**Background**
We make precision slides and sell them through dealers to builders of small production machines. Many of these builders already have their own servo motor and driver. They need a compact, enclosed, motor-driven linear slide that comes without a motor and carries a tool or workpiece level or upright.

**Goals**
- Stroke 200 mm, with 5 mm of travel per motor turn and 150 mm/s.
- Payload 55 kg level and 20 kg upright, at 0.2 g.
- Moments on the load face: 70 N m in roll, 30 N m in pitch and yaw, for 5,000 km of travel.
- Repeatability ±0.03 mm.
- Homing against a mechanical end. The ends must survive 55 kg at full speed with the motor at its peak of 0.95 N m.
- Greasing in place, with the load still mounted.

**Constraints**
- Volume: 1,000 a year.
- Works cost: at most €700, for a dealer price near €1,500.
- Size and mass: at most 90 mm wide, 80 mm high and 8.5 kg, without the motor.
- Motor: 100 W servo, 0.32 N m rated, 40 mm square flange, 30 mm pilot, four M4 on a 46 mm circle, shaft 8 x 25 mm. Whatever joins the shafts is packed loose.
- Load face: four M8 on 75 x 45 mm, and two 8 H7 locating holes set diagonally, 45 mm apart each way.
- Machine frame: M8 bolts from below, in two rows 60 mm apart at 100 mm pitch, entering 8 to 10 mm.
- Surroundings: dry chips and dust, with no coolant jets.
- Brake, limit switches, wiring and stop circuit belong to the machine builder.
- We are a precision machine shop. Our grinders run plain wheels only, so a profiled wheel must be bought or the work sent out. Two fitters assemble the whole yearly volume.

The designer's answer:

## What the loads ask

x runs along the travel toward the motor, and heights are from the mounting face.

- **Upright:** 20 kg at 0.2 g needs 20 × 9.81 × 1.2 = 235 N. With about 1.5 kg of carriage it is 253 N.
- **Level:** 56.5 kg × 1.96 m/s² = 111 N, plus drag. Upright governs the motor.
- **Against an end:** 0.95 N m gives about 1,080 N. This sizes the end pieces and screw bearings; the blow itself peaks higher for an instant and must be tested.
- **Roll:** 70 N m sets the width between the guide tracks.

## Turning 5 mm per turn into thrust

| Drive | At the brief's limits | Result |
|---|---|---|
| Toothed belt | A 20-tooth, 3 mm pitch pulley moves 60 mm a turn, so it needs a 12:1 reducer | Extra reducer, and a cross shaft in a 90 mm width |
| Plain lead screw, 16 mm | About 42% efficient: 253 × 5 / (2π × 0.42) = 0.48 N m | Exceeds the 0.32 N m motor |
| Ground ball screw | 0.22 N m | Accuracy the brief doesn't ask for |
| **Rolled ball screw, 16 x 5** | 253 × 5 / (2π × 0.9) = 0.22 N m | Chosen, on cost |

With a plain nut the rolled screw may lose up to 0.1 mm when it reverses, and ±0.03 mm allows only 0.06 mm. Its nut is therefore ordered with oversize balls, for at most 0.02 mm of play and 0.03 N m of drag.

The rated 0.32 N m gives 362 N at 90% efficiency, and the nut's drag may take 34 N of that. I rate the slide at 280 N and leave the rest for seals and bearings. Spinning up the screw at 0.2 g takes some 0.05 N m more, but for under 0.1 s, on the motor's peak torque. At 150 mm/s the screw turns at 1,800 rpm. Its first whirling speed, taking a 12 mm core over 390 mm, is near 15,000 rpm.

## Carrying roll inside 90 x 80 mm

| Guide | At the brief's limits | Result |
|---|---|---|
| One bought rail under the nut | 8 floor + 24 block + 28 nut + 25 for table and dust cover = 85 mm | Too high |
| Two size 15 rails beside the nut | 34 + 28 + 34 = 96 mm | Too wide |
| Two miniature size 12 rails, four blocks | 27 + 28 + 27 = 82 mm, before covers | Fits, but fitters must set two rails parallel on every unit |
| **Ball tracks in the base's own walls** | Rows 50 mm apart in a 73 mm base | Chosen |

Roll puts 70 / 0.05 = 1,400 N on each row. Over some 20 balls, clear of the eased track ends, that is 70 N each. Pitch of 30 N m puts about 53 N on the outermost of them. The 4 mm balls run in Gothic arches of 2.1 mm radius and touch at four points, so one row each side takes load in every direction. Each circuit holds 49 balls, which return through bores in the carriage.

The price of this choice is form grinding, which our plain wheels can't do. Ground in narrow facets instead, the tracks might last only some 270 km at full roll load, not 5,000 km. Base and carriage therefore go out to a form grinder.

## Steel where balls run, aluminium where they don't

| Piece | Material | Process |
|---|---|---|
| Base | 100Cr6 | drawn channel, milled, tracks hardened and form-ground outside, plated |
| Carriage | 100Cr6 | milled, tracks hardened and form-ground outside, pads ground |
| Bearing housing, motor bracket | aluminium 6061-T6 | milled, bored or turned, anodised |
| Front cover | aluminium 6061-T6 | milled, bored, painted |
| Side covers | aluminium 6063-T6 | extruded, drilled, anodised |
| Bearing retainer, collar | steel C45 | turned, blackened |
| Lock nut | free-cutting steel | turned from hexagon bar, plated |
| Return caps and guides, strip guides and shoes | acetal | moulded |
| Stop pads | TPU, 55 Shore D | moulded |
| Carriage cover | ABS | moulded, painted |
| Dust strip | stainless 301 | stamped from slit coil |
| Retaining wires | stainless 301 | bent |
| Strip clamps, wiper plates | stainless 304 | laser-cut |
| Shoe springs | stainless 304 | coiled |
| Wipers | nitrile | die-cut |

The base weighs about 1,175 mm² × 430 mm × 7.85 g/cm³ = 4.0 kg before drilling. The housing, bracket and front cover hold some 255 cm³ between them. In steel they would add 1.3 kg, and a slide of about 7.3 kg would exceed the 8.5 kg limit.

At 1,000 units a year, moulds pay for the small curved pieces. One return cap serves all four corners, and one side cover, turned round, serves both sides.

## Holding the screw and meeting the motor

Two opposed 12 x 28 x 8 angular contact bearings hold the screw at the motor end. They sit in a boss that reaches into the base. A 6000 bearing slides in the front cover, so the screw can grow with heat.

The weakest screw section in the thrust path is the 10.6 mm groove beside the lock thread: 1,080 / 88 mm² = 12 MPa, before the lock nut's preload.

Thrust against the front end acts 31 mm up, just above the upper screws at 28.5 mm. Taken about the lower screws at 7 mm, the upper pair carries 1,080 × 24 / 21.5 = 1,206 N. That is 603 N each, or 69 MPa in an M4.

The nut is the datum. It sits in a bored seat with 0.03 mm of play, and the screw then centres both end pieces, whose dowel holes leave 0.15 mm each way.

A bought single-disc coupling, rated 2 N m and packed loose, joins the shafts. It tolerates almost no offset, so the bracket's spigot and motor pilot are turned in one chucking. The spigot is drawn 0.01 mm under its 37 mm recess, before their h6 and H6 tolerances.

## Stopping without breaking

The carriage has 5 mm beyond the stroke at each end, then meets a urethane sleeve round the screw. Its smallest bearing face, the ring on its seat, has 182 mm², so peak thrust alone presses at 5.9 MPa. I estimate that it gives less than 4 mm in a full-speed hit. The carriage's return caps and their screws reach up to 12.2 mm ahead of the striking face, and the sleeve stands 25 mm off its seat, so nothing hard touches first.

## Keeping chips out of a moving slot

Bellows would collect chips in their folds. Instead a 0.1 mm stainless strip lies flat over the slot, held by magnets in the side covers. Guides lift it over the carriage at 28 mm radius, and sprung shoes lay it back. Bending stress is 190,000 × 0.1 / 56 = 340 MPa. Full-hard 301 yields near 965 MPa, but the stress reverses on every pass, some 25 million strokes in 5,000 km. Fatigue life at the slit edges isn't shown, and must be worked out and tested before release. Nitrile wipers sweep the tracks.

## Assembly and greasing

1. Load the carriage with caps and balls, and clip wires over the loaded rows. Fit the wipers.
2. Slide the base over the carriage; its tracks flare at the mouths.
3. Pass the screw through and tighten the nut.
4. Fit the bearing housing with its bearings, retainer and stop, with the carriage at that end. Add collar and lock nut.
5. Fit the front stop, support bearing and front cover, with the carriage at that end.
6. Fit the motor bracket, set true to a dial on the shaft.
7. Grease, then add side covers, strip guides and strip, clamping the strip's rear end only.
8. Fit the carriage cover with its shoes, then set the front clamp with 5 N on the strip.

For service, the side covers come off sideways and show three nipples above the base's walls: one on the nut and one for each ball circuit. There are no cables or hoses.

## Check against the brief

| Target | Verdict |
|---|---|
| 200 mm stroke, 5 mm a turn | Met: 210 mm between stops, 5 mm lead |
| 150 mm/s | Met, at 1,800 rpm; 100 W at 0.32 N m means about 3,000 |
| 55 kg level, 20 kg upright | Met for the drive: steady lifting takes 211 N of the 280 N rated, and the 0.2 g draws briefly on the motor's peak. The guide is to be tested with the moments below |
| 70 and 30 N m for 5,000 km | To be tested, on the form-ground tracks, once life is worked out for payload and moments together |
| ±0.03 mm repeatability | To be tested from both sides: ±0.03 mm allows 0.06 mm, and the nut's 0.02 mm of play leaves 0.04 mm for all else |
| Homing against the ends, and surviving them | To be tested |
| Greasing in place | Met: nipples 40 mm up, over the 33 mm walls and under the load face |
| 90 wide, 80 high | Met: 80 and 70 mm |
| 8.5 kg | Met: 7.3 kg |
| Motor, load face, frame | Met in size: the motor shaft enters its hub by 9.5 mm; the load face has M8 on 75 x 45 mm and 8 H7 holes 45 mm apart each way; frame threads are 11 mm deep. Motor alignment is open |
| Chips and dust | To be tested, along with the strip's fatigue life; no sealing class claimed |
| €700 | Not costed; served by the rolled screw, the shared cap and the single cover extrusion, but outside grinding and the nut's oversize balls add to it. To be costed before release |
| Two fitters | To be timed; served by the shared pieces and by having no rails to align |

Weak spots that stay open:

- **Tracks.** Their life rests on an outside form grinder, whose price I don't have yet. No base or carriage is released with tracks ground in facets.
- **Back-driving.** The screw runs back under load, so upright use needs a motor with a brake. The machine builder supplies it, and must be told.
- **Lost motion.** The nut may still lose up to 0.02 mm, and its oversize balls cost some drag and money. Before release, play and drag must be tried from both sides along the whole stroke.
- **Motor alignment.** It depends on care with the dial, which corrects only within the spigot's play. The coupling needs 0.02 mm; the position zones alone allow 0.0225 mm, and the motor's clearance in its H7 bore adds to that. Closer tolerances or a coupling that takes more offset must be settled before release.

design.py (build123d, millimetres) builds the pieces and their assembly, and ends with product, the parts list, where each made piece names the folder of its shop programs. Its other words: bodies: what moves as one, the first standing still; joins: how the copies of a body hold; joints: a tree, each at 0 in the pose drawn; stops: copies that meet at the end of a range; couples: gears, screws, belts and cables; order: each copy with the way it comes from, and how far; show: about six seconds of the product at work; beside: lies by the product; bends: pressed aside as the other moves; carries: the load of its use; yearly: how many are made in a year; spec: the ratings, loads, sizes and flows of such a product; tools: tool points with their payload; unit: two parts of one bought reducer or screw; tolerances: datums, sizes and fits that matter, by piece. Part 1 of 2:

FILE: design.py
"""Ball screw slider, 200 mm stroke, 5 mm lead, sold without a motor and with its coupling loose.

x runs along the travel toward the motor, from the middle of the base; z = 0 is the mounting face.
"""

import math

from build123d import *


# Travel
STROKE, OVERTRAVEL, LEAD = 200, 5, 5
TRAVEL = STROKE / 2 + OVERTRAVEL  # from mid stroke to either stop
CARRIAGE_X = -5  # mid stroke
AXIS_Z = 31

# Metric threads: pitch, clearance hole, counterbore, and a cap screw's head and key
PITCH = {2: 0.4, 2.5: 0.45, 3: 0.5, 4: 0.7, 5: 0.8, 8: 1.25}
CLEAR = {2.5: 2.7, 3: 3.4, 4: 4.5, 5: 5.5}
COUNTERBORE = {4: 7.5, 5: 9.5}
HEAD = {2.5: (4.5, 2), 3: (5.5, 2.5), 4: (7, 3), 5: (8.5, 4)}
LEAD_IN = 0.5  # chamfer at seats and spigots
MOUTH = 0.3  # chamfer at small holes

# Base
BASE_L, BASE_W, BASE_EDGE = 430, 73, 0.8
BASE_END = BASE_L / 2
LEDGE_Z = 10  # the sides slope in from here, under the side covers
BASE_H, FLOOR, CHANNEL_W, WALL_W, ROOT_R = 33, 11, 51, 69, 1
RELIEF_W, RELIEF_H = 24, 0.5  # leaves two seating strips underneath
MOUNT_HOLES = [(x, y) for x in (-150, -50, 50, 150) for y in (-30, 30)]  # M8, blind, under the walls
MOUNT_TAP = 11  # takes 8 to 10 of bolt
END_HOLES = [(y, z) for y in (-30, 30) for z in (7, 28.5)]
END_THREADS, END_TAP = {-1: 4, 1: 5}, 12  # M4 for the front cover, M5 for the bearing housing
DOWELS = [(-12, 5.5), (12, 5.5)]
DOWEL_D, DOWEL_L, DOWEL_IN, DOWEL_HOLE = 4, 12, 7, 5.5
DOWEL_SLIP = 4.3  # the dowels carry and clock the end pieces, and leave the screw 0.15 each way to centre them
SIDE_SCREW_X, SIDE_SCREW_Z, SIDE_TAP = 195, 19.5, 5.5

# Ball guide
BALL_D, TRACK_Y, TRACK_Z = 4, 25, 22  # the balls are graded in steps of 0.002, and chosen 0.002 to 0.004 over the measured tracks for preload
ARCH_R, CONTACT_ANGLE = 2.1, 45  # Gothic arch: each ball touches at four points
GUTTER_W, GUTTER_REACH = 1, 2.3  # relief and grease way at the apex of the carriage's arch
WIRE_WAY_W, WIRE_WAY_REACH = 1.4, 3.2  # the same in the base, with room for the retaining wire and the caps' tongues
EASE, EASE_L = 0.02, 6  # the carriage's tracks are crowned, so that a ball takes its load gradually
RUN_IN, RUN_IN_L = 0.3, 1  # and flare at their mouths, beyond the play of a ball in the turn
BASE_RUN_IN_L = 2  # the base's tracks flare as far, to take the loaded carriage
TURN_R, RETURN_D = 3.5, 4.3
TURN_WALL = TURN_R + RETURN_D / 2
TURN_Y = TRACK_Y - TURN_R
RETURN_Y = TURN_Y - TURN_R
TURN_ANGLES, ROW_BALLS, ROW_PITCH = (0, -70, 70), 22, 4.015

# Carriage
LOAD_Z = 70
BLOCK_L, TABLE_W = 90, 56
BLOCK_END = BLOCK_L / 2
PAD_L, PAD_W = 35, 11
PAD_X, PAD_Y = BLOCK_END - PAD_L / 2, (TABLE_W - PAD_W) / 2
LOAD_HOLES = [(x, y) for x in (-37.5, 37.5) for y in (-PAD_Y, PAD_Y)]  # M8 on 75 x 45
LOCATING_HOLES = [(-22.5, PAD_Y), (22.5, -PAD_Y)]  # 8 H7
LOAD_DEPTH, LOCATING_D = 10, 8
COVER_SCREWS = [(x, y) for x in (-5, 5) for y in (-PAD_Y, PAD_Y)]
BLOCK_W, BLOCK_Z, STEP_Z, CROWN_W, CROWN_Z = 49, 12, 33, 32, 50
NECK_W, NECK_R, CORNER_R, TABLE_Z, DECK_Z, SEAT_Z = 19, 1, 0.5, 55, 62, 64.5
GUIDE_SCREWS = [(37, -8), (37, 8)]
SCREW_WAY_D, NUT_SEAT_L, NUT_PLAY = 18, 41, 0.03  # the bored seat pilots the nut
COVER_TAP, GUIDE_TAP, CAP_TAP, NUT_TAP = 5.5, 4.5, 7.5, 7.5

# Greasing, with the side covers off: a nipple on the nut and one for each ball circuit, all above the base's walls
NIPPLE_D, NIPPLE_THREAD_L, NIPPLE_AF, NIPPLE_L, NIPPLE_Z = 4, 4, 6, 6, 40
NIPPLE_TAP, PORT_BOSS_L, STEP_R = 5.2, 14, 8
PORT_DEPTH = BLOCK_W / 2 - RETURN_Y + 1.5
PLUG_D, PLUG_L, PLUG_TAP = 3, 3, 4  # the way from port to return bore is drilled from below and plugged

# Return caps, about the centre of the turn: x outward, y upright, z away from the carriage
CAP_IN, CAP_OUT, CAP_H, CAP_T = -6.9, 3, 19, 7.5
CAP_HOLES = [(-2, -6.3), (-2, 6.3)]
CAP_PINS, CAP_PIN_D, CAP_PIN_L = [(-5, -4.2), (-5, 4.2)], 2, 2  # they line the turn up with track and return bore
CAP_PIN_HOLE, CAP_PIN_TIGHT = CAP_PIN_L + 0.5, 0.06
SCOOP_D, SCOOP_Z = 3.6, 2.6  # carries the turn's wall into the base's track
TONGUE_W, TONGUE_LAND = 1, 0.25  # carries it on to the track's apex, and picks the balls up at a tangent
TONGUE_Z = math.sqrt(TURN_WALL ** 2 - (TURN_WALL - TONGUE_LAND) ** 2)
WIRE_D, WIRE_R, WIRE_ANGLE, WIRE_LEG = 0.8, 1.2, 104, 2.7  # the retaining wire's ends spring into the backs of the caps; its length is held +0.2/0
WIRE_X, WIRE_BEND_Z = TURN_WALL + WIRE_D / 2, CAP_T - WIRE_R - WIRE_D / 2
POST_D, POST_L, POST_PLAY = 4, 7.6, 0.2  # the half-round inner guide
GATE_ROOM_D, GATE_ROOM_L = 2.5, 0.5  # at both ends of its pocket, for the stub of its gate
WIPER_T, WIPER_SLOT, WIPER_LIP_D, WIPER_PLATE_T, CAP_R = 1.5, 5.8, 4.3, 1, 1
CAP_BOSS_D, CAP_BOSS_H = 5.5, 1.2  # the plate seats on these and squeezes the wiper by a fifth
WIPER_PLATE_Z = CAP_T + CAP_BOSS_H
CAP_SCREW_L = 16

# Ball screw and nut
SCREW_D, THREAD_L, SHOULDER_X = 16, 386, 198
JOURNAL_D, JOURNAL_L, LOCK_THREAD_L, LOCK_PITCH = 12, 46, 12, 1
SHAFT_D, SHAFT_L = 10, 11  # the coupling goes home against the journal, and the shaft then fills its hub
TAIL_D, TAIL_L, CLIP_GROOVE_D, CLIP_GROOVE_W = 10, 11, 9.6, 1.1  # DIN 471 groove
NUT_D, NUT_L, FLANGE_W, FLANGE_H, FLANGE_T = 28, 50, 28.5, 38, 10
NUT_HOLES = [(y, z) for y in (-9.5, 9.5) for z in (-15, 15)]
FIXED_D, SUPPORT_D, BEARING_W = 28, 26, 8  # bearings 7001 and 6000
TAIL_X = SHOULDER_X - THREAD_L
COLLAR_D, COLLAR_BORE, COLLAR_L = 17, 12.05, 21
LOCK_AF, LOCK_T, LOCK_FACE_D, LOCK_CHAMFER, LOCK_ANGLES = 19, 7, 18, 30, (30, 150)
COLLAR_X = SHOULDER_X + 2 * BEARING_W
LOCK_X = COLLAR_X + COLLAR_L

# Bearing housing, and the boss that both ends have inside the body
HOUSING_T, HOUSING_W, HOUSING_Z, HOUSING_TOP, HOUSING_EDGE = 22, 80, 1, 55.5, 1.5
BOSS_W, BOSS_Z, BOSS_TOP, BOSS_R, RIB_W, RIB_R = 44, 13, 45, 3, 20.6, 6
HOUSING_BOSS_L, BEARING_SHOULDER_D = 26.5, 23
GAP_SEAL_D, GREASE_ROOM_L = COLLAR_D + 0.5, 2  # a long, grease-filled gap round the collar keeps chips from the bearings' seals
HOUSING_SCREW_SEAT, RETAINER_TAP, BRACKET_TAP = 15, 9, 10
RETAINER_D, RETAINER_FLATS, RETAINER_T, RETAINER_PCD = 46, 36, 8, 38
RETAINER_HOLES = [(RETAINER_PCD / 2 * math.cos(math.radians(a)), RETAINER_PCD / 2 * math.sin(math.radians(a))) for a in (30, 150, 210, 330)]
RETAINER_GAP = 0.5  # under its flange, so that the screws' whole pull goes through the outer rings
RETAINER_X = BASE_END - HOUSING_BOSS_L - RETAINER_GAP
RETAINER_SPIGOT, BEARING_SEAT_L = SHOULDER_X - RETAINER_X, COLLAR_X - RETAINER_X - RETAINER_GAP
PILOT_PLAY = 0.04  # off the retainer's spigot

# Stop pads, of 55 Shore D: 55 kg at full speed and peak thrust press them in by less than 4
STOP_BORE, STOP_NOSE_D, STOP_FLANGE_D, STOP_FLANGE_T, STOP_SPIGOT_L, STOP_RECESS = 19, 26, 31, 4, 4, 5
BARB_H, BARB_AT, BARB_GROOVE_W, BARB_PLAY = 0.4, 2, 2.5, 0.2
STOP_SPIGOT_WALL = 1.2  # thin, so that the hard barb still snaps in
BARB_GROOVE_D, BARB_GROOVE_FLOOR = SUPPORT_D + 2 * (BARB_H + BARB_PLAY), BARB_AT - BARB_PLAY + BARB_GROOVE_W
STOP_X = CARRIAGE_X + TRAVEL + BLOCK_END + FLANGE_T
STOP_L = RETAINER_X - RETAINER_T - STOP_X

# Motor bracket
BRACKET_L, BRACKET_W, BRACKET_H = 52, 49, 42
BRACKET_X = BASE_END + HOUSING_T
WINDOW_L, WINDOW_W = 37, 30
WINDOW_R = 1.5
CHAMBER_D, SPIGOT_D, SPIGOT_L = 33, 37, 3
SPIGOT_PLAY = 0.01  # H6/h6: the motor's pilot runs within 0.02 of the screw, as a single-disc coupling needs
RECESS_TRUE, PILOT_TRUE = 0.02, 0.025  # position zones: the housing's recess to its bearing seat, the motor's pilot to the spigot
MOTOR_PILOT_D, MOTOR_PCD, MOTOR_TAP = 30, 46, 6.5  # 100 W servo, 40 mm flange
MOTOR_POCKET_W, MOTOR_POCKET_R, MOTOR_SUNK = 40.4, 3, 6.5  # the flange is sunk, so that its 8 x 25 shaft enters the coupling's hub by 9.5
BRACKET_HOLES = [(y, z) for y in (-19.5, 19.5) for z in (-9.5, 9.5)]
BRACKET_SCREW_L, BRACKET_SINK = 50, 11

# Side covers and magnets
BODY_W, BODY_TOP, SKIRT_Z, SHOULDER_R = 72, 54, 14, 3
SIDE_L, SIDE_T = BASE_L - 0.6, (BODY_W - WALL_W) / 2
ROOF_T, LIP_Z, LIP_W, SLOT_W = 1.8, 51, 5.5, 21.6
MAGNET_W, MAGNET_T, MAGNET_Y, MAGNET_PLAY = 2.5, 1.2, 13.2, 0.15

# Front cover
FRONT_T, FRONT_W, FRONT_TOP, FRONT_R, FRONT_EDGE = 17, 73, 54, 3.5, 3
NOSE_R, NOSE_Z = 130, 14  # above this height the face curves back
NOTCH_L, NOTCH_Z, NOTCH_H, NOTCH_DEPTH = 6, 18, 10, 1.5
FRONT_BOSS_L = BASE_END + CARRIAGE_X - TRAVEL - BLOCK_END - STOP_L
SUPPORT_DEPTH, FRONT_SCREW_SEAT = 22, 8

# Dust strip: it rises over the table on two arcs at each end of the carriage
STRIP_W, STRIP_T, STRIP_Z, STRIP_PLAY = 30, 0.1, 53.7, 0.3
STRIP_TAKE_UP = 1.5  # each way: the front clamp slides on its slots and draws the strip to 5 N by its turned-up end
HOOK_H, HOOK_R = 1.3, 0.4  # that end, flush with the clamp's top
GUIDE_T, CREST_X, STRIP_R, STRIP_ANGLE = 2.5, 43, 28, 33
CREST_Z = DECK_Z + GUIDE_T
STRIP_TURN = math.radians(STRIP_ANGLE)
STRIP_SLOPE_L = (CREST_Z - STRIP_Z - (2 * STRIP_R + STRIP_T) * (1 - math.cos(STRIP_TURN))) / math.sin(STRIP_TURN)
LANDING_X = CREST_X + (2 * STRIP_R + STRIP_T) * math.sin(STRIP_TURN) + STRIP_SLOPE_L * math.cos(STRIP_TURN)
CLAMP_L, CLAMP_T, CLAMP_R, CLAMP_SCREW_Y = 12, 1.2, 0.6, 7
CLAMP_SLOT_L = CLEAR[3] + 2 * STRIP_TAKE_UP  # hidden under the screws' heads
STRIP_ENDS = {-1: -BASE_END + STRIP_TAKE_UP + STRIP_T + HOOK_R, 1: BASE_END}  # of its flat part
CLAMP_X = {end: x - end * CLAMP_L / 2 for end, x in STRIP_ENDS.items()}
CLAMP_TAP = 5.5
THIN_HEAD_D, THIN_HEAD_T, THIN_SCREW_L = 9.5, 1.2, 6

# Strip guides, shoes and their springs
GUIDE_START, GUIDE_ANGLE, GUIDE_RIB, GUIDE_RIB_Z = 31, 30, 1.5, 59
GUIDE_W = STRIP_W - 2  # guides and shoes stay clear of the strip's edges
CSK_D, CSK_SUNK = 5.6, 0.2  # ISO 10642 M2.5
SHOE_L, SHOE_T, SHOE_R, SHOE_HOLE = 8, 3.5, 20, 3.15
PEG_TIP_D, PEG_ROOT_D, PEG_Y, PEG_Z = 2.9, 3.15, 9, 55
PEG_HEAD_D, PEG_HEAD_T, SHOE_SINK_D, SHOE_DROP = 4.2, 0.7, 4.6, 0.4  # the pegs are heat-staked inside the shoes, which stay free to float
SPRING_D, SPRING_WIRE, SPRING_COILS, SPRING_FREE = 4.8, 0.45, 6, 12.5  # 1.8 N each

# Carriage cover
COVER_L, COVER_W, COVER_Z, COVER_TOP = 171, 71, 55, 68.8
COVER_BOW, COVER_DRAFT, COVER_R, COVER_EDGE = 1, 3, 2, 1.5
BAND_W, BAND_H = 31, 0.5
COVER_WALL, WINDOW_PLAY = 2, 0.25
STEP_SCREW_D, STEP_SCREW_T, STEP_SCREW_L = 4, 2, 4  # the screws' shoulders seat on the steel, so the plastic bears no preload
COVER_HOLE_D, COVER_SINK_D, COVER_BOSS_D = 4.3, 6.2, 8.8
COVER_SINK_Z = SEAT_Z + STEP_SCREW_T
CEILING_Z = COVER_TOP - COVER_WALL
VAULT_Z = CEILING_Z + BAND_H  # under the band, over the strip
SHOE_TOP = STRIP_Z + STRIP_T + SHOE_T
SHOE_SINK = PEG_Z + PEG_HEAD_T + SHOE_DROP - STRIP_Z - STRIP_T
SPRING_L = VAULT_Z - SHOE_TOP
DRAFT = 1

# Coupling
COUPLING_AT, COUPLING_TURN = (46, -66.5), -22
COUPLING_D, HUB_L, HUB_GAP, MOTOR_SHAFT_D = 26, 11, 1, 8
COUPLING_PCD, COUPLING_HOLE, SLIT_W, SLIT_END_D = 19, 5, 0.8, 2.2
DISC_T, HUB_SCREW_AT, HUB_SCREW_L = 0.4, (-7.2, -4, 4), 10

ON = (Align.CENTER, Align.CENTER, Align.MIN)
UNDER = (Align.CENTER, Align.CENTER, Align.MAX)
SIDES = (-1, 1)
NUT_PORT = Location((FLANGE_W / 2, NIPPLE_Z - AXIS_Z, -FLANGE_T / 2), (0, 90, 0))  # in the flange's side, above the return cap
HUB_SCREW = Location(HUB_SCREW_AT, (90, 0, 0))  # a coupling hub's clamp screw, across its slit


def across(x, way=1):
    """The plane across the travel at x, facing that way; its coordinates are (way * y, z)."""
    return Plane(origin=(x, 0, 0), x_dir=(0, way, 0), z_dir=(way, 0, 0))


def on_axis(points):
    return [(y, AXIS_Z + z) for y, z in points]


def drilled(d, depth, mouth=0.0):
    """A hole down from each current location, with a chamfered mouth."""
    Cylinder(d / 2, depth, align=UNDER, mode=Mode.SUBTRACT)
    if mouth:
        Cone(d / 2, d / 2 + mouth, mouth, align=UNDER, mode=Mode.SUBTRACT)


def tap_drill(d):
    return round(20 * (d - PITCH[d])) / 20


def drill_depth(d, depth):
    return depth + 1.6 * PITCH[d]


def tapped(d, depth, mouth=0.0):
    """A blind metric thread down from each current location."""
    drilled(d, depth, mouth)
    drilled(tap_drill(d), drill_depth(d, depth))


# ---------------------------------------------------------------- Base and guide


def arch_centre(out, up):
    """The centre of the flank that a ball touches on that quarter, from the ball's centre."""
    shift, angle = ARCH_R - BALL_D / 2, math.radians(CONTACT_ANGLE)
    return -out * shift * math.cos(angle), -up * shift * math.sin(angle)


def track_section(gutter_w, gutter_reach):
    """The two facing arches round a loaded ball."""
    with BuildSketch() as track:
        for k, centre in enumerate(arch_centre(out, up) for out in SIDES for up in SIDES):
            with Locations(centre):
                Circle(ARCH_R, mode=Mode.INTERSECT if k else Mode.ADD)
        Rectangle(2 * gutter_reach, gutter_w)
    return Pos(TRACK_Y, TRACK_Z) * track.sketch


def flare(*cones):
    """A track's mouth as (radius about the balls' line, depth from the end face), from cones of (relief, length); the last runs out under the balls."""
    profile, depth = [], 0
    for relief, length in cones:
        profile.append((BALL_D / 2 + relief, depth))
        depth += length
    return [*profile, (BALL_D / 2 - relief / 4, depth + length / 4)]


BASE_FLARE, CARRIAGE_FLARE = flare((RUN_IN, BASE_RUN_IN_L)), flare((RUN_IN, RUN_IN_L), (EASE, EASE_L))


def track_mouth(profile):
    """What a flare takes away, below z = 0."""
    with BuildPart() as mouth:
        with BuildSketch(Plane.XZ):
            Polygon((0, -profile[-1][1]), *[(r, -depth) for r, depth in profile[::-1]], (0, 0), align=None)
        revolve(axis=Axis.Z)
    return mouth.part


def track_ends(half_length):
    return [across(end * half_length, end).location * Location((side * TRACK_Y, TRACK_Z), 90 + 90 * side) for end in SIDES for side in SIDES]


def make_base():
    """Steel channel with a ball track in each wall. Origin: the middle of the underside."""
    slope = (BASE_W - WALL_W) / 2
    with BuildPart() as base:
        with BuildSketch(across(0)) as section:
            Polygon((0, RELIEF_H), (RELIEF_W / 2, RELIEF_H), (RELIEF_W / 2, 0), (BASE_W / 2 - BASE_EDGE, 0), (BASE_W / 2, BASE_EDGE), (BASE_W / 2, LEDGE_Z),
                    (WALL_W / 2, LEDGE_Z + slope), (WALL_W / 2, BASE_H), (CHANNEL_W / 2, BASE_H), (CHANNEL_W / 2, FLOOR), (0, FLOOR), align=None)
            fillet(section.vertices().sort_by_distance((CHANNEL_W / 2, FLOOR))[0], ROOT_R)
            add(track_section(WIRE_WAY_W, WIRE_WAY_REACH), mode=Mode.SUBTRACT)
            mirror(about=Plane.YZ)
        extrude(amount=BASE_END, both=True)
        with Locations(*track_ends(BASE_END)):
            add(track_mouth(BASE_FLARE), mode=Mode.SUBTRACT)
        with Locations(Rot(180, 0, 0)), Locations(*MOUNT_HOLES):
            tapped(8, MOUNT_TAP)
        for way, d in END_THREADS.items():
            with Locations(across(way * BASE_END, way)):
                with Locations(*END_HOLES):
                    tapped(d, END_TAP)
                with Locations(*DOWELS):
                    drilled(DOWEL_D, DOWEL_IN, MOUTH)
        with Locations(*side_screw_places(WALL_W / 2)):
            tapped(3, SIDE_TAP)
    return base.part


def side_screw_places(y):
    return [Location((end * SIDE_SCREW_X, side * y, SIDE_SCREW_Z), (-90 * side, 0, 0)) for side in SIDES for end in SIDES]


def under_caps(points):
    """Points of a return cap on the carriage's end face, on both sides."""
    return [(side * (TURN_Y + x), TRACK_Z + y) for side in SIDES for x, y in points]


def port_places():
    return [Location((0, side * BLOCK_W / 2, NIPPLE_Z), (-90 * side, 0, 0)) for side in SIDES]


def plug_places():
    return [Location((0, side * RETURN_Y, BLOCK_Z), (180, 0, 0)) for side in SIDES]


def step_pockets():
    """What the steps under the table take out of the +y flank; the grease port's boss stands between them."""
    with BuildPart() as pockets:
        with BuildSketch(Plane.XZ.offset(-CROWN_W / 2)), GridLocations(PORT_BOSS_L + BLOCK_L, 0, 2, 1), Locations((0, (STEP_Z + TABLE_Z) / 2)):
            RectangleRounded(BLOCK_L, TABLE_Z - STEP_Z, STEP_R)
        extrude(amount=-BLOCK_W / 2)
        fillet(pockets.edges().group_by(Axis.Y)[0], CORNER_R)
    return pockets.part


def make_carriage():
    """Guide block, neck and table in one. Origin: on the mounting face, under its middle."""
    with BuildPart() as carriage:
        with BuildSketch(across(0)) as section:
            Polygon((0, BLOCK_Z), (BLOCK_W / 2, BLOCK_Z), (BLOCK_W / 2, CROWN_Z), (NECK_W / 2, CROWN_Z), (NECK_W / 2, TABLE_Z),
                    (TABLE_W / 2, TABLE_Z), (TABLE_W / 2, LOAD_Z), (TABLE_W / 2 - PAD_W, LOAD_Z), (TABLE_W / 2 - PAD_W, DECK_Z), (0, DECK_Z), align=None)
            fillet(section.vertices().filter_by(lambda v: math.isclose(v.X, NECK_W / 2)), NECK_R)
            fillet(section.vertices().sort_by_distance((TABLE_W / 2 - PAD_W, DECK_Z))[0], CORNER_R)
            add(track_section(GUTTER_W, GUTTER_REACH), mode=Mode.SUBTRACT)
            with Locations((RETURN_Y, TRACK_Z)):
                Circle(RETURN_D / 2, mode=Mode.SUBTRACT)
            mirror(about=Plane.YZ)
            with Locations((0, AXIS_Z)):
                Circle(SCREW_WAY_D / 2, mode=Mode.SUBTRACT)
        extrude(amount=BLOCK_END, both=True)
        with PolarLocations(0, 2):
            add(step_pockets(), mode=Mode.SUBTRACT)
        with Locations(*track_ends(BLOCK_END)):
            add(track_mouth(CARRIAGE_FLARE), mode=Mode.SUBTRACT)
        with Locations(*port_places()):
            tapped(NIPPLE_D, NIPPLE_TAP)
            drilled(tap_drill(NIPPLE_D), PORT_DEPTH)
        with Locations(*plug_places()):
            drilled(PLUG_D, PLUG_TAP)
            drilled(tap_drill(PLUG_D), NIPPLE_Z - BLOCK_Z)
        with BuildSketch(Plane.XZ), Locations((0, LOAD_Z)):  # the cover's seat parts the pads
            RectangleRounded(BLOCK_L - 2 * PAD_L, 2 * (LOAD_Z - SEAT_Z), CORNER_R)
        extrude(amount=TABLE_W, both=True, mode=Mode.SUBTRACT)
        with Locations(Plane.XY.offset(LOAD_Z)):
            with Locations(*LOAD_HOLES):
                tapped(8, LOAD_DEPTH, LEAD_IN)
            with Locations(*LOCATING_HOLES):
                drilled(LOCATING_D, LOAD_DEPTH, MOUTH)
        with Locations(Plane.XY.offset(SEAT_Z)), Locations(*COVER_SCREWS):
            tapped(3, COVER_TAP)
        with Locations(Plane.XY.offset(DECK_Z)), Locations(*[(end * x, y) for end in SIDES for x, y in GUIDE_SCREWS]):
            tapped(2.5, GUIDE_TAP)
        for end in SIDES:
            with Locations(across(end * BLOCK_END, end)):
                with Locations(*under_caps(CAP_HOLES)):
                    tapped(2.5, CAP_TAP)
                with Locations(*under_caps(CAP_PINS)):
                    drilled(CAP_PIN_D, CAP_PIN_HOLE)
                with Locations(*[(side * RETURN_Y, TRACK_Z) for side in SIDES]):
                    drilled(RETURN_D, MOUTH, MOUTH)
        with Locations(across(BLOCK_END)):
            with Locations((0, AXIS_Z)):
                drilled(NUT_D + NUT_PLAY, NUT_SEAT_L, LEAD_IN)
            with Locations(*on_axis(NUT_HOLES)):
                tapped(4, NUT_TAP)
    return carriage.part


def cap_outline():
    """Shared by a return cap, its wiper and the wiper's plate."""
    with BuildSketch() as outline, Locations(((CAP_IN + CAP_OUT) / 2, 0)):
        RectangleRounded(CAP_OUT - CAP_IN, CAP_H, CAP_R)
    return outline.sketch


def turn_room():
    """What the balls and the inner guide take out of a return cap."""
    with BuildPart() as room:
        with BuildSketch(Plane.XY):
            with Locations((TURN_R, 0)):
                Circle(RETURN_D / 2)
            Rectangle(TURN_R, RETURN_D, align=(Align.MIN, Align.CENTER))
            Rectangle(POST_D / 2, POST_L, align=(Align.MIN, Align.CENTER))
            Rectangle(GATE_ROOM_D / 2, POST_L + 2 * GATE_ROOM_L, align=(Align.MIN, Align.CENTER))
        revolve(axis=Axis((0, 0, 0), (0, -1, 0)), revolution_arc=180)
    return room.part


def cap_screw_ways():
    """A return cap's two screw holes, with draft."""
    with BuildPart() as ways, Locations(*CAP_HOLES):
        Cone(CLEAR[2.5] / 2 + WIPER_PLATE_Z * math.tan(math.radians(DRAFT / 2)), CLEAR[2.5] / 2, WIPER_PLATE_Z, align=ON)
    return ways.part


def wire_hook(r, leg):
    """Start, middle and end of the bend at a retaining wire's end, and the tip of its leg, as (x, z) of the cap at radius r."""
    bend = [(WIRE_X - WIRE_R + r * math.cos(a), WIRE_BEND_Z + r * math.sin(a)) for a in (math.radians(WIRE_ANGLE * k / 2) for k in range(3))]
    way = math.radians(WIRE_ANGLE + 90)
    return [*bend, (bend[-1][0] + leg * math.cos(way), bend[-1][1] + leg * math.sin(way))]


def make_return_cap():
    """Turns the balls from the track into the return bore. One shape serves all four corners."""
    with BuildPart() as cap:
        extrude(cap_outline(), CAP_T, taper=DRAFT / 2)
        with Locations((TURN_R, 0, SCOOP_Z)):
            Cone(SCOOP_D / 2, SCOOP_D / 2 - 0.05, CAP_T - SCOOP_Z, align=ON)
        with Locations((TURN_R, 0, TONGUE_Z)):
            Box(RETURN_D / 2, TONGUE_W, CAP_T - TONGUE_Z, align=(Align.MIN, Align.CENTER, Align.MIN))
        with BuildSketch(Plane.XZ):  # the groove for the wire's hook
            start, middle, end, tip = wire_hook(WIRE_R - WIRE_D / 2, WIRE_LEG + 0.15)
            heel = wire_hook(WIRE_R + WIRE_D / 2, WIRE_LEG + 0.15)[-1]
            with BuildLine():
                ThreePointArc(start, middle, end)
                Polyline(end, tip, heel, (heel[0], CAP_T), (TURN_WALL, CAP_T), start)
            make_face()
        extrude(amount=TONGUE_W / 2, both=True, mode=Mode.SUBTRACT)
        with Locations(*CAP_PINS):
            Cylinder((CAP_PIN_D + CAP_PIN_TIGHT) / 2, CAP_PIN_L, align=UNDER)
        chamfer(cap.edges().group_by(Axis.Z)[0], MOUTH)
        with Locations(*[(x, y, CAP_T) for x, y in CAP_HOLES]):
            Cylinder(CAP_BOSS_D / 2, CAP_BOSS_H, align=ON)
        add(turn_room(), mode=Mode.SUBTRACT)
        add(cap_screw_ways(), mode=Mode.SUBTRACT)
    return cap.part


def make_return_guide():
    """Half a spool: the inside of the turn."""
    with BuildPart() as guide:
        with BuildSketch(Plane.XY):
            Rectangle(POST_D / 2, POST_L - POST_PLAY, align=(Align.MIN, Align.CENTER))
            with Locations((TURN_R, 0)):
                Circle(RETURN_D / 2, mode=Mode.SUBTRACT)
        revolve(axis=Axis((0, 0, 0), (0, -1, 0)), revolution_arc=180)
    return guide.part


def make_retaining_wire():
    """Keeps a loaded row in the carriage's track while the carriage is out of the base. Origin: the middle of the wire; its hooks point to -y."""
    with BuildPart() as wire:
        with BuildLine() as path:
            start, middle, end, tip = [(BLOCK_END + z, x - WIRE_X) for x, z in wire_hook(WIRE_R, WIRE_LEG)]
            ThreePointArc(start, middle, end)
            Line(end, tip)
            mirror(about=Plane.YZ)
            Line((-start[0], 0), (start[0], 0))
        with BuildSketch(Plane(path.wire() @ 0, z_dir=path.wire() % 0)):
            Circle(WIRE_D / 2)
        sweep(path=path.wire())
    return wire.part


def make_wiper():
    """Its lip presses into the base's track, and its two slots sit on the cap's bosses."""
    with BuildPart() as wiper:
        with BuildSketch():
            add(cap_outline())
            with Locations((TURN_R, 0)):
                Circle(WIPER_LIP_D / 2)
                SlotOverall(2 * WIRE_WAY_REACH, WIRE_WAY_W)
            with Locations(*[(x, math.copysign(CAP_H / 2, y)) for x, y in CAP_HOLES]):
                SlotCenterToCenter(CAP_H - 2 * CAP_HOLES[1][1], WIPER_SLOT, rotation=90, mode=Mode.SUBTRACT)
        extrude(amount=WIPER_T)
    return wiper.part


def make_wiper_plate():
    with BuildPart() as plate:
        extrude(cap_outline(), WIPER_PLATE_T)
        with Locations(*CAP_HOLES):
            Hole(CLEAR[2.5] / 2)
    return plate.part


def ball_circuit(side):
    """Ball centres of one circuit: loaded row, return row (a ball short, for slack) and both turns."""
    row = lambda count, pitch, y: [((k - (count - 1) / 2) * pitch, side * y, TRACK_Z) for k in range(count)]
    turns = [(end * (BLOCK_END + TURN_R * math.cos(math.radians(a))), side * (TURN_Y + TURN_R * math.sin(math.radians(a))), TRACK_Z) for end in SIDES for a in TURN_ANGLES]
    return row(ROW_BALLS, ROW_PITCH, TRACK_Y) + row(ROW_BALLS - 1, ROW_PITCH * (ROW_BALLS - 1) / (ROW_BALLS - 2), RETURN_Y) + turns


# ---------------------------------------------------------------- Ends


def boss_section():
    """The boss inside the body: its rib rises between the side covers and carries the strip's end."""
    with BuildSketch() as section:
        Polygon((0, BOSS_Z), (BOSS_W / 2, BOSS_Z), (BOSS_W / 2, BOSS_TOP), (RIB_W / 2, BOSS_TOP), (RIB_W / 2, STRIP_Z), (0, STRIP_Z), align=None)
        fillet(section.vertices().sort_by_distance((RIB_W / 2, BOSS_TOP))[0], RIB_R)
        fillet(section.vertices().group_by(Axis.X)[-1], BOSS_R)
        mirror(about=Plane.YZ)
    return section.sketch


def stop_seat(depth):
    """A bore down from each current location, with the groove for a stop pad's barb."""
    drilled(SUPPORT_D, depth, LEAD_IN)
    with Locations((0, 0, -BARB_GROOVE_FLOOR)):
        Cylinder(BARB_GROOVE_D / 2, BARB_GROOVE_W, align=ON, mode=Mode.SUBTRACT)


def clamp_threads(end):
    """Where the strip's clamp screws enter that end piece."""
    return [(CLAMP_X[end] - end * BASE_END, side * CLAMP_SCREW_Y, STRIP_Z) for side in SIDES]


def make_bearing_housing():
    """Origin: on the mounting face, under the joint with the base; the boss points to -x."""
    with BuildPart() as housing:
        with BuildSketch(across(0)) as block:
            with Locations((0, (HOUSING_Z + HOUSING_TOP) / 2)):
                Rectangle(HOUSING_W, HOUSING_TOP - HOUSING_Z)
            chamfer(block.vertices(), HOUSING_EDGE)
        extrude(amount=HOUSING_T)
        extrude(across(0, -1) * boss_section(), HOUSING_BOSS_L, dir=(-1, 0, 0))
        with Locations(across(-HOUSING_BOSS_L, -1)):
            with Locations((0, AXIS_Z)):
                drilled(FIXED_D, BEARING_SEAT_L, LEAD_IN)
                drilled(BEARING_SHOULDER_D, BEARING_SEAT_L + GREASE_ROOM_L)
                drilled(GAP_SEAL_D, HOUSING_BOSS_L + HOUSING_T)
            with Locations(*on_axis(RETAINER_HOLES)):
                tapped(3, RETAINER_TAP)
        with Locations(across(0, -1)), Locations(*DOWELS):
            drilled(DOWEL_SLIP, DOWEL_HOLE, MOUTH)
        with Locations(across(HOUSING_T)):
            with Locations((0, AXIS_Z)):
                drilled(SPIGOT_D, SPIGOT_L + LEAD_IN, MOUTH)
            with Locations(*END_HOLES):
                drilled(CLEAR[5], HOUSING_T)
                drilled(COUNTERBORE[5], HOUSING_T - HOUSING_SCREW_SEAT)
            with Locations(*on_axis(BRACKET_HOLES)):
                tapped(4, BRACKET_TAP)
        with Locations(*clamp_threads(1)):
            tapped(3, CLAMP_TAP)
    return housing.part


def make_bearing_retainer():
    """Its spigot clamps the outer rings, and its recess takes the stop pad. Origin: the flange's inner face."""
    with BuildPart() as retainer:
        Cylinder(RETAINER_D / 2, RETAINER_T, align=UNDER)
        Cylinder((FIXED_D - PILOT_PLAY) / 2, RETAINER_SPIGOT, align=ON)
        chamfer(retainer.edges().group_by(Axis.Z)[-1] + retainer.edges().group_by(Axis.Z)[0], LEAD_IN)
        Box(RETAINER_D, RETAINER_FLATS, 2 * (RETAINER_T + RETAINER_SPIGOT), mode=Mode.INTERSECT)
        Hole(BEARING_SHOULDER_D / 2)
        with Locations(Location((0, 0, -RETAINER_T), (180, 0, 0))):
            stop_seat(STOP_RECESS)
        with Locations(*RETAINER_HOLES):
            Hole(CLEAR[3] / 2)
    return retainer.part


def make_collar():
    with BuildPart() as collar:
        Cylinder(COLLAR_D / 2, COLLAR_L, align=ON)
        Hole(COLLAR_BORE / 2)
        chamfer(collar.edges().filter_by(GeomType.CIRCLE), MOUTH)
    return collar.part


def lock_screw_places(r):
    return [Rot(0, 0, a) * Location((r, 0, LOCK_T / 2), (0, 90, 0)) for a in LOCK_ANGLES]


def make_lock_nut():
    """M12 x 1, with two holes for set screws."""
    edge, run = LOCK_FACE_D / 2, 3
    drop = run * math.tan(math.radians(LOCK_CHAMFER))
    with BuildPart() as nut:
        with BuildSketch():
            RegularPolygon(LOCK_AF / 2, 6, major_radius=False)
        extrude(amount=LOCK_T)
        with BuildSketch(Plane.XZ):
            Polygon((0, 0), (edge, 0), (edge + run, drop), (edge + run, LOCK_T - drop), (edge, LOCK_T), (0, LOCK_T), align=None)
        revolve(axis=Axis.Z, mode=Mode.INTERSECT)
        Hole(JOURNAL_D / 2)
        with Locations(*lock_screw_places(LOCK_AF / 2)):
            drilled(3, LOCK_AF / 2)
    return nut.part


def motor_holes():
    return [(a * MOTOR_PCD / math.sqrt(8), b * MOTOR_PCD / math.sqrt(8)) for a in SIDES for b in SIDES]


def make_motor_bracket():
    """Origin: on the screw's axis, in the face on the housing."""
    with BuildPart() as bracket:
        with BuildSketch(across(0)):
            Rectangle(BRACKET_W, BRACKET_H)
        extrude(amount=BRACKET_L)
        with BuildSketch(across(0)):
            Circle((SPIGOT_D - SPIGOT_PLAY) / 2)
        extrude(amount=-SPIGOT_L)
        chamfer(bracket.edges().group_by(Axis.X)[0], MOUTH)
        with Locations(across(-SPIGOT_L, -1)):
            drilled(CHAMBER_D, SPIGOT_L + WINDOW_L)
        with BuildSketch(across(BRACKET_L)):
            RectangleRounded(MOTOR_POCKET_W, MOTOR_POCKET_W, MOTOR_POCKET_R)
        extrude(amount=-MOTOR_SUNK, mode=Mode.SUBTRACT)
        with Locations(across(BRACKET_L - MOTOR_SUNK)):
            drilled(MOTOR_PILOT_D, BRACKET_L - WINDOW_L, LEAD_IN)
            with Locations(*motor_holes()):
                tapped(4, MOTOR_TAP)
        with Locations(across(BRACKET_L)), Locations(*BRACKET_HOLES):
            drilled(CLEAR[4], BRACKET_L)
            drilled(COUNTERBORE[4], BRACKET_SINK)
        with BuildSketch(), Locations((WINDOW_L / 2, 0)):  # the coupling is tightened through this window
            RectangleRounded(WINDOW_L, WINDOW_W, WINDOW_R)
        extrude(amount=BRACKET_H / 2, mode=Mode.SUBTRACT)
    return bracket.part


def make_front_cover():
    """Origin: on the mounting face, under the joint with the base; the boss points to +x."""
    with BuildPart() as cover:
        with BuildSketch(across(0)), Locations((0, (HOUSING_Z + FRONT_TOP) / 2)):
            RectangleRounded(FRONT_W, FRONT_TOP - HOUSING_Z, FRONT_R)
        extrude(amount=-FRONT_T - 1)
        with BuildSketch(Plane.XZ):
            with Locations((NOSE_R - FRONT_T, NOSE_Z)):
                Circle(NOSE_R)
                Rectangle(2 * NOSE_R, NOSE_Z, align=(Align.CENTER, Align.MAX))
        extrude(amount=FRONT_W, both=True, mode=Mode.INTERSECT)
        fillet([e for e in cover.edges() if e.bounding_box().max.X < -1 and not math.isclose(e.length, FRONT_W)], FRONT_EDGE)
        with BuildSketch(across(0)), Locations(*[(side * (FRONT_W + NOTCH_H - 2 * NOTCH_DEPTH) / 2, NOTCH_Z) for side in SIDES]):
            RectangleRounded(NOTCH_H, NOTCH_H, 2)
        extrude(amount=-NOTCH_L, mode=Mode.SUBTRACT)
        extrude(across(0) * boss_section(), FRONT_BOSS_L, dir=(1, 0, 0))
        with Locations(across(FRONT_BOSS_L)), Locations((0, AXIS_Z)):
            stop_seat(SUPPORT_DEPTH)
        with Locations(across(0)), Locations(*DOWELS):
            drilled(DOWEL_SLIP, DOWEL_HOLE, MOUTH)
        with Locations(across(-FRONT_T, -1)), Locations(*END_HOLES):
            drilled(CLEAR[4], FRONT_T)
            drilled(COUNTERBORE[4], FRONT_T - FRONT_SCREW_SEAT)
        with Locations(*clamp_threads(-1)):
            tapped(3, CLAMP_TAP)
    return cover.part


def stop_bore(z):
    """The radius inside a stop pad, drafted toward its spigot."""
    return STOP_BORE / 2 + (STOP_L - z) * math.tan(math.radians(DRAFT / 2))


def make_stop_pad():
    """A sleeve round the screw: its flange takes the blow, and its barb keeps it in the seat. Origin: the flange's seat."""
    lean = math.tan(math.radians(DRAFT))
    nose, flange, spigot = STOP_NOSE_D / 2, STOP_FLANGE_D / 2, SUPPORT_D / 2
    inside = spigot - STOP_SPIGOT_WALL
    with BuildPart() as pad:
        with BuildSketch(Plane.XZ) as section:
            Polygon((stop_bore(0), 0), (inside - lean * STOP_SPIGOT_L, 0), (inside, -STOP_SPIGOT_L), (spigot - BARB_H, -STOP_SPIGOT_L), (spigot + BARB_H, -BARB_AT - BARB_H), (spigot + BARB_H, -BARB_AT),
                    (spigot, -BARB_AT), (spigot, 0), (flange, 0), (flange - lean * STOP_FLANGE_T, STOP_FLANGE_T), (nose + lean * (STOP_L - STOP_FLANGE_T), STOP_FLANGE_T),
                    (nose, STOP_L), (stop_bore(STOP_L), STOP_L), align=None)
            fillet(section.vertices().sort_by_distance((nose, STOP_FLANGE_T))[0], ROOT_R)
            fillet(section.vertices().sort_by_distance((spigot, 0))[0], LEAD_IN)  # the seat's chamfer clears it
        revolve(axis=Axis.Z)
    return pad.part


# ---------------------------------------------------------------- Covers and strip


def side_cover_section():
    outer, inner, seat = BODY_W / 2, WALL_W / 2, STRIP_W / 2 + STRIP_PLAY
    groove_in, groove_out, groove_z = MAGNET_Y - MAGNET_W / 2 - MAGNET_PLAY, MAGNET_Y + MAGNET_W / 2 + MAGNET_PLAY, STRIP_Z - MAGNET_T
    lip, roof = SLOT_W / 2, BODY_TOP - ROOF_T
    with BuildSketch() as section:
        Polygon((outer, SKIRT_Z), (outer, BODY_TOP), (seat, BODY_TOP), (seat, STRIP_Z), (groove_out, STRIP_Z), (groove_out, groove_z), (groove_in, groove_z), (groove_in, STRIP_Z),
                (lip, STRIP_Z), (lip, LIP_Z), (lip + LIP_W, LIP_Z), (lip + LIP_W + roof - LIP_Z, roof), (inner, roof), (inner, SKIRT_Z), align=None)
        fillet(section.vertices().sort_by_distance((outer, BODY_TOP))[0], SHOULDER_R)
        fillet(section.vertices().sort_by_distance((inner, roof))[0], SHOULDER_R - SIDE_T)
        fillet(section.vertices().group_by(Axis.Y)[0] + section.vertices().group_by(Axis.X)[0], 0.4)
    return section.sketch


def make_side_cover():
    """An extrusion, drawn on the +y side; turned round it serves the other."""
    with BuildPart() as cover:
        extrude(across(0) * side_cover_section(), SIDE_L / 2, both=True)
        with Locations(*side_screw_places(BODY_W / 2)[2:]):
            drilled(CLEAR[3], SIDE_T)
    return cover.part


def make_dust_strip():
    """Flat foil, drawn as it lies with the carriage at mid stroke; it takes this wave by its own spring."""
    def face(z, crest_r, foot_r):
        for end in SIDES:
            crest, foot = (CARRIAGE_X + end * CREST_X, CREST_Z + z), (CARRIAGE_X + end * LANDING_X, STRIP_Z + z)
            run, rise = end * math.sin(STRIP_TURN), 1 - math.cos(STRIP_TURN)
            upper, lower = (crest[0] + crest_r * run, crest[1] - crest_r * rise), (foot[0] - foot_r * run, foot[1] + foot_r * rise)
            RadiusArc(crest, upper, end * crest_r)
            Line(upper, lower)
            RadiusArc(lower, foot, -end * foot_r)
            Line(foot, (STRIP_ENDS[end], STRIP_Z + z))
        Line((CARRIAGE_X - CREST_X, CREST_Z + z), (CARRIAGE_X + CREST_X, CREST_Z + z))
        hook_r = HOOK_R + STRIP_T - z
        heel, top = (STRIP_ENDS[-1] - hook_r, STRIP_Z + z + hook_r), (STRIP_ENDS[-1] - hook_r, STRIP_Z + HOOK_H)
        RadiusArc((STRIP_ENDS[-1], STRIP_Z + z), heel, hook_r)
        Line(heel, top)
        return top, (STRIP_ENDS[1], STRIP_Z + z)

    with BuildPart() as strip:
        with BuildSketch(Plane.XZ):
            with BuildLine():
                for under, over in zip(face(0, STRIP_R, STRIP_R + STRIP_T), face(STRIP_T, STRIP_R + STRIP_T, STRIP_R)):
                    Line(under, over)
            make_face()
        extrude(amount=STRIP_W / 2, both=True)
        with BuildSketch(Plane.XY.offset(STRIP_Z)), GridLocations(0, 2 * CLAMP_SCREW_Y, 1, 2):
            with Locations((CLAMP_X[-1], 0)):
                SlotOverall(CLAMP_SLOT_L, CLEAR[3])
            with Locations((CLAMP_X[1], 0)):
                Circle(CLEAR[3] / 2)
        extrude(amount=STRIP_T, mode=Mode.SUBTRACT)
    return strip.part


def make_strip_clamp():
    with BuildPart() as clamp:
        with BuildSketch():
            RectangleRounded(CLAMP_L, STRIP_W, CLAMP_R)
            with GridLocations(0, 2 * CLAMP_SCREW_Y, 1, 2):
                SlotOverall(CLAMP_SLOT_L, CLEAR[3], mode=Mode.SUBTRACT)
        extrude(amount=CLAMP_T)
    return clamp.part


def on_ramp(r, angle):
    """A point at radius r about the centre of the strip's upper arc."""
    return CREST_X + r * math.sin(math.radians(angle)), CREST_Z - STRIP_R + r * math.cos(math.radians(angle))


def guide_underside():
    """Corners along a strip guide's underside: the deck, the rib that locates it on the table's end, the ramp."""
    under = STRIP_R - GUIDE_T
    tip = on_ramp(under, GUIDE_ANGLE)
    root = on_ramp(under, math.degrees(math.asin((BLOCK_END + GUIDE_RIB - CREST_X) / under)))
    return [(GUIDE_START, DECK_Z), (BLOCK_END, DECK_Z), (BLOCK_END, GUIDE_RIB_Z), (root[0], GUIDE_RIB_Z), root, tip]


def make_strip_guide():
    """The ramp that lifts the strip over the table. Origin: the carriage's."""
    under, nose = guide_underside(), on_ramp(STRIP_R, GUIDE_ANGLE)
    with BuildPart() as guide:
        with BuildSketch(Plane.XZ):
            with BuildLine():
                Polyline((CREST_X, CREST_Z), (GUIDE_START, CREST_Z), *under[:-1])
                RadiusArc(under[-2], under[-1], STRIP_R - GUIDE_T)
                Line(under[-1], nose)
                RadiusArc((CREST_X, CREST_Z), nose, STRIP_R)
            make_face()
        extrude(amount=GUIDE_W / 2, both=True)
        with Locations(*[(x, y, CREST_Z) for x, y in GUIDE_SCREWS]):
            CounterSinkHole(CLEAR[2.5] / 2, CSK_D / 2 + CSK_SUNK, counter_sink_angle=90)
    return guide.part


def make_strip_shoe():
    """Lays the strip back on the magnets. Origin: the lowest line of its sole."""
    with BuildPart() as shoe:
        with BuildSketch(Plane.XZ):
            Rectangle(SHOE_L, SHOE_T, align=(Align.CENTER, Align.MIN))
            Circle(SHOE_R, align=(Align.CENTER, Align.MIN), mode=Mode.INTERSECT)
        extrude(amount=GUIDE_W / 2, both=True)
        with BuildSketch(Plane.XY.offset(SHOE_T)):
            Rectangle(SHOE_L, GUIDE_W)
        extrude(amount=-SHOE_T, taper=DRAFT, mode=Mode.INTERSECT)
        with GridLocations(0, 2 * PEG_Y, 1, 2):
            Hole(SHOE_HOLE / 2)
            Cylinder(SHOE_SINK_D / 2, SHOE_SINK, align=ON, mode=Mode.SUBTRACT)
    return shoe.part


def make_shoe_spring():
    with BuildPart() as spring:
        Cylinder(SPRING_D / 2, SPRING_L, align=ON)
        Hole(SPRING_D / 2 - SPRING_WIRE)
    return spring.part


def cover_plan(inset):
    """The carriage cover from above: straight sides, slightly bowed ends."""
    x, y = COVER_L / 2 - inset, COVER_W / 2 - inset
    with BuildSketch() as plan:
        with BuildLine():
            for end in SIDES:
                ThreePointArc((end * (x - COVER_BOW), -y), (end * x, 0), (end * (x - COVER_BOW), y))
                Line((COVER_BOW - x, end * y), (x - COVER_BOW, end * y))
        make_face()
    return plan.sketch


def cover_body(inset, top):
    """A drafted block on the cover's plan, with round corners and top edges."""
    with BuildPart() as body:
        loft([Pos(0, 0, z) * cover_plan(inset + (z - COVER_Z) * math.tan(math.radians(COVER_DRAFT))) for z in (COVER_Z, LOAD_Z)], ruled=True)
        split(bisect_by=Plane.XY.offset(top), keep=Keep.BOTTOM)
        fillet(body.edges().group_by(Axis.Z)[1], max(COVER_R - inset, 1))
        fillet(body.edges().group_by(Axis.Z)[-1], max(COVER_EDGE - inset, 0.5))
    return body.part


def cover_skin(inset):
    """The cover's outside, or its inside: the band over the strip stands a little higher than the flanks."""
    with BuildPart() as band:
        add(cover_body(inset, COVER_TOP + BAND_H - inset))
        Box(2 * COVER_L, BAND_W, LOAD_Z, align=ON, mode=Mode.INTERSECT)
    with BuildPart() as skin:
        add(cover_body(inset, COVER_TOP - inset))
        Box(2 * COVER_L, BAND_W, LOAD_Z, align=ON, mode=Mode.SUBTRACT)
        add(band.part)
    return skin.part


def peg_tips():
    return [(end * LANDING_X, side * PEG_Y, PEG_Z + PEG_HEAD_T) for end in SIDES for side in SIDES]


def cover_room(head_d, head_l):
    """The hollow under the cover, round its screw bosses and spring pegs."""
    with BuildPart() as room:
        add(cover_skin(COVER_WALL))
        lean = math.tan(math.radians(2 * DRAFT))
        with Locations(*[(x, y, SEAT_Z) for x, y in COVER_SCREWS]):
            Cone(COVER_BOSS_D / 2, COVER_BOSS_D / 2 + lean * (CEILING_Z - SEAT_Z), CEILING_Z - SEAT_Z, align=ON, mode=Mode.SUBTRACT)
        with Locations(*peg_tips()):
            Cone(PEG_TIP_D / 2, PEG_ROOT_D / 2, VAULT_Z - PEG_Z - PEG_HEAD_T, align=ON, mode=Mode.SUBTRACT)
            Cylinder(head_d / 2, head_l, align=UNDER, mode=Mode.SUBTRACT)
    return room.part


def make_carriage_cover(head_d=PEG_HEAD_D, head_l=PEG_HEAD_T):
    """Origin: the carriage's. The pegs' ends are as staked, unless other sizes are given."""
    with BuildPart() as cover:
        add(cover_skin(0))
        add(cover_room(head_d, head_l), mode=Mode.SUBTRACT)
        with Locations(*peg_tips()):
            Cylinder(head_d / 2, head_l, align=UNDER)
        with BuildSketch(Plane.XY.offset(CEILING_Z)), GridLocations(2 * PAD_X, 2 * PAD_Y, 2, 2):
            Rectangle(PAD_L + 2 * WINDOW_PLAY, PAD_W + 2 * WINDOW_PLAY)
        extrude(amount=COVER_WALL, mode=Mode.SUBTRACT)
        with Locations(*[(x, y, COVER_TOP) for x, y in COVER_SCREWS]):
            drilled(COVER_SINK_D, COVER_TOP - COVER_SINK_Z)
            drilled(COVER_HOLE_D, COVER_TOP - SEAT_Z)
    return cover.part

# ---------------------------------------------------------------- Bought parts


def make_ball_screw():
    """Origin: the shoulder at the fixed bearings; the drive end points to -z."""
    with BuildPart() as screw:
        Cylinder(SCREW_D / 2, THREAD_L, align=ON)
        chamfer(screw.edges().filter_by(GeomType.CIRCLE), LEAD_IN)
        Cylinder(JOURNAL_D / 2, JOURNAL_L, align=UNDER)
        with Locations((0, 0, -JOURNAL_L)):
            Cylinder(SHAFT_D / 2, SHAFT_L, align=UNDER)
        with Locations((0, 0, THREAD_L)):
            Cylinder(TAIL_D / 2, TAIL_L, align=ON)
        ends = screw.edges().filter_by(GeomType.CIRCLE).sort_by(Axis.Z)
        chamfer([ends[0], ends[-1]], LEAD_IN)
        for z, d, width in ((THREAD_L + BEARING_W, CLIP_GROOVE_D, CLIP_GROOVE_W), (LOCK_THREAD_L - JOURNAL_L, JOURNAL_D - 1.4 * LOCK_PITCH, 1.5 * LOCK_PITCH)):
            with BuildSketch(Plane.XY.offset(z)):
                Circle(SCREW_D / 2)
                Circle(d / 2, mode=Mode.SUBTRACT)
            extrude(amount=width, mode=Mode.SUBTRACT)
    return screw.part


def make_ball_nut():
    """Origin: the flange's seat; the body points to +z."""
    with BuildPart() as nut:
        with BuildSketch():
            RectangleRounded(FLANGE_W, FLANGE_H, 4)
            with Locations(*NUT_HOLES):
                Circle(CLEAR[4] / 2, mode=Mode.SUBTRACT)
        extrude(amount=-FLANGE_T)
        Cylinder(NUT_D / 2, NUT_L - FLANGE_T, align=ON)
        chamfer(nut.edges().sort_by(Axis.Z)[-1], 0.8)
        Hole(SCREW_D / 2)
        with Locations(NUT_PORT):
            drilled(NIPPLE_D, NIPPLE_TAP)
            drilled(tap_drill(NIPPLE_D), FLANGE_W / 2 + 2)  # it opens into the top of the bore
    return nut.part


def make_grease_nipple():
    """Origin: the underside of its hexagon."""
    with BuildPart() as nipple:
        Cylinder(NIPPLE_D / 2, NIPPLE_THREAD_L, align=UNDER)
        chamfer(nipple.edges().sort_by(Axis.Z)[0], 0.4)
        with BuildSketch():
            RegularPolygon(NIPPLE_AF / 2, 6, major_radius=False)
        extrude(amount=2)
        with BuildSketch(Plane.XZ):
            Polygon((0, 2), (1.8, 2), (1.8, 3.2), (2.4, 3.8), (2.4, 4.5), (1.3, NIPPLE_L), (0, NIPPLE_L), align=None)
        revolve(axis=Axis.Z)
        with Locations((0, 0, NIPPLE_L)):
            drilled(1.5, 0.5)
        with Locations((0, 0, 2)):
            drilled(1.8, 2 + NIPPLE_THREAD_L)
    return nipple.part


def make_plug():
    """ISO 4026."""
    with BuildPart() as plug:
        Cylinder(PLUG_D / 2, PLUG_L, align=UNDER)
        chamfer(plug.edges().sort_by(Axis.Z)[0], 0.36)
        with BuildSketch():
            RegularPolygon(0.75, 6, major_radius=False)
        extrude(amount=-1.2, mode=Mode.SUBTRACT)
    return plug.part


def make_inner_ring(bore):
    with BuildPart() as ring:
        Cylinder(bore / 2 + 2.5, BEARING_W, align=ON)
        Hole(bore / 2)
        chamfer(ring.edges().filter_by(GeomType.CIRCLE).group_by(SortBy.RADIUS)[0], MOUTH)
    return ring.part


def make_outer_ring(bore, d):
    """With the balls, cage and seals."""
    with BuildPart() as ring:
        Cylinder(d / 2, BEARING_W, align=ON)
        chamfer(ring.edges().filter_by(GeomType.CIRCLE), MOUTH)
        Hole(bore / 2 + 2.55)
        with Locations((0, 0, 0), (0, 0, BEARING_W)):
            Cylinder(d / 2 - 2.5, 0.8, mode=Mode.SUBTRACT)
    return ring.part


def make_circlip():
    """DIN 471, 10 x 1."""
    inner, lug, back, eye, gap = CLIP_GROOVE_D / 2, 3.3, 1.8, 1.5, 2.4
    with BuildPart() as clip:
        with BuildSketch():
            with Locations((0, 0.2 * back)):
                Circle(inner + 0.8 * back)
            with Locations((0, -0.6 * inner)):
                Rectangle(gap + 4 * eye, inner + lug, align=(Align.CENTER, Align.MAX))
            Circle(inner + lug, mode=Mode.INTERSECT)
            Circle(inner, mode=Mode.SUBTRACT)
            Rectangle(gap, inner + 2 * lug, align=(Align.CENTER, Align.MAX), mode=Mode.SUBTRACT)
            with Locations(*[(side * (gap / 2 + eye), -6) for side in SIDES]):
                Circle(eye / 2, mode=Mode.SUBTRACT)
        extrude(amount=1)
    return clip.part


def make_ball():
    with BuildPart() as ball:
        Sphere(BALL_D / 2)
    return ball.part


def make_dowel():
    with BuildPart() as pin:
        Cylinder(DOWEL_D / 2, DOWEL_L, align=ON)
        chamfer(pin.edges().filter_by(GeomType.CIRCLE), 0.4)
    return pin.part


def make_magnet_strip():
    with BuildPart() as magnet:
        Box(SIDE_L, MAGNET_W, MAGNET_T, align=UNDER)
    return magnet.part


def make_socket_screw(d, length, head_d, head_t, key, socket):
    with BuildPart() as screw:
        Cylinder(head_d / 2, head_t, align=ON)
        Cylinder(d / 2, length, align=UNDER)
        ends = screw.edges().filter_by(GeomType.CIRCLE).sort_by(Axis.Z)
        chamfer([ends[0], ends[-1]], 0.1 * d)
        with BuildSketch(Plane.XY.offset(head_t)):
            RegularPolygon(key / 2, 6, major_radius=False)
        extrude(amount=-socket, mode=Mode.SUBTRACT)
    return screw.part


def make_cap_screw(d, length):
    """ISO 4762."""
    return make_socket_screw(d, length, HEAD[d][0], d, HEAD[d][1], 0.55 * d)


def make_thin_screw():
    return make_socket_screw(3, THIN_SCREW_L, THIN_HEAD_D, THIN_HEAD_T, 1.5, 1.8)


def make_step_screw():
    """M3, with a shoulder under a pan head as ISO 7045."""
    with BuildPart() as screw:
        Cylinder(2.8, 2.4, align=ON)
        fillet(screw.edges().sort_by(Axis.Z)[-1], 1.3)
        Cylinder(STEP_SCREW_D / 2, STEP_SCREW_T, align=UNDER)
        Cylinder(1.5, STEP_SCREW_T + STEP_SCREW_L, align=UNDER)
        chamfer(screw.edges().sort_by(Axis.Z)[0], MOUTH)
        with Locations((0, 0, 2.4)):
            Box(3, 0.7, 1.4, align=UNDER, mode=Mode.SUBTRACT)
            Box(0.7, 3, 1.4, align=UNDER, mode=Mode.SUBTRACT)
    return screw.part


def make_countersunk_screw():
    """ISO 10642, M2.5 x 6."""
    with BuildPart() as screw:
        Cone(1.25, CSK_D / 2, CSK_D / 2 - 1.25, align=UNDER)
        Cylinder(1.25, 6, align=UNDER)
        chamfer(screw.edges().sort_by(Axis.Z)[0], 0.25)
        with BuildSketch():
            RegularPolygon(0.75, 6, major_radius=False)
        extrude(amount=-1.1, mode=Mode.SUBTRACT)
    return screw.part


def make_set_screw():
    """M3 x 4 with a brass tip. Origin: the tip."""
    with BuildPart() as screw:
        with Locations((0, 0, 0.7)):
            Cylinder(1.5, 3.3, align=ON)
        chamfer(screw.edges().filter_by(GeomType.CIRCLE), MOUTH)
        Cylinder(0.7, 0.7, align=ON)
        with BuildSketch(Plane.XY.offset(4)):
            RegularPolygon(0.75, 6, major_radius=False)
        extrude(amount=-1.2, mode=Mode.SUBTRACT)
    return screw.part


def make_coupling_hub(bore):
    """A slit clamp hub. Origin: its outer face; the disc pack lies above it."""
    with BuildPart() as hub:
        Cylinder(COUPLING_D / 2, HUB_L, align=ON)
        chamfer(hub.edges().filter_by(GeomType.CIRCLE), MOUTH)
        with BuildSketch():
            Circle(bore / 2)
            Rectangle(COUPLING_PCD, SLIT_W)
            with GridLocations(COUPLING_PCD, 0, 2, 1):
                Circle(SLIT_END_D / 2)
            with GridLocations(0, COUPLING_PCD, 1, 2):
                Circle(COUPLING_HOLE / 2)
        extrude(amount=HUB_L, mode=Mode.SUBTRACT)
        with Locations(HUB_SCREW):
            drilled(2.5, HUB_SCREW_L + 1)
            Cylinder(HEAD[2.5][0] / 2 + 0.15, COUPLING_D / 2, align=ON, mode=Mode.SUBTRACT)
    return hub.part
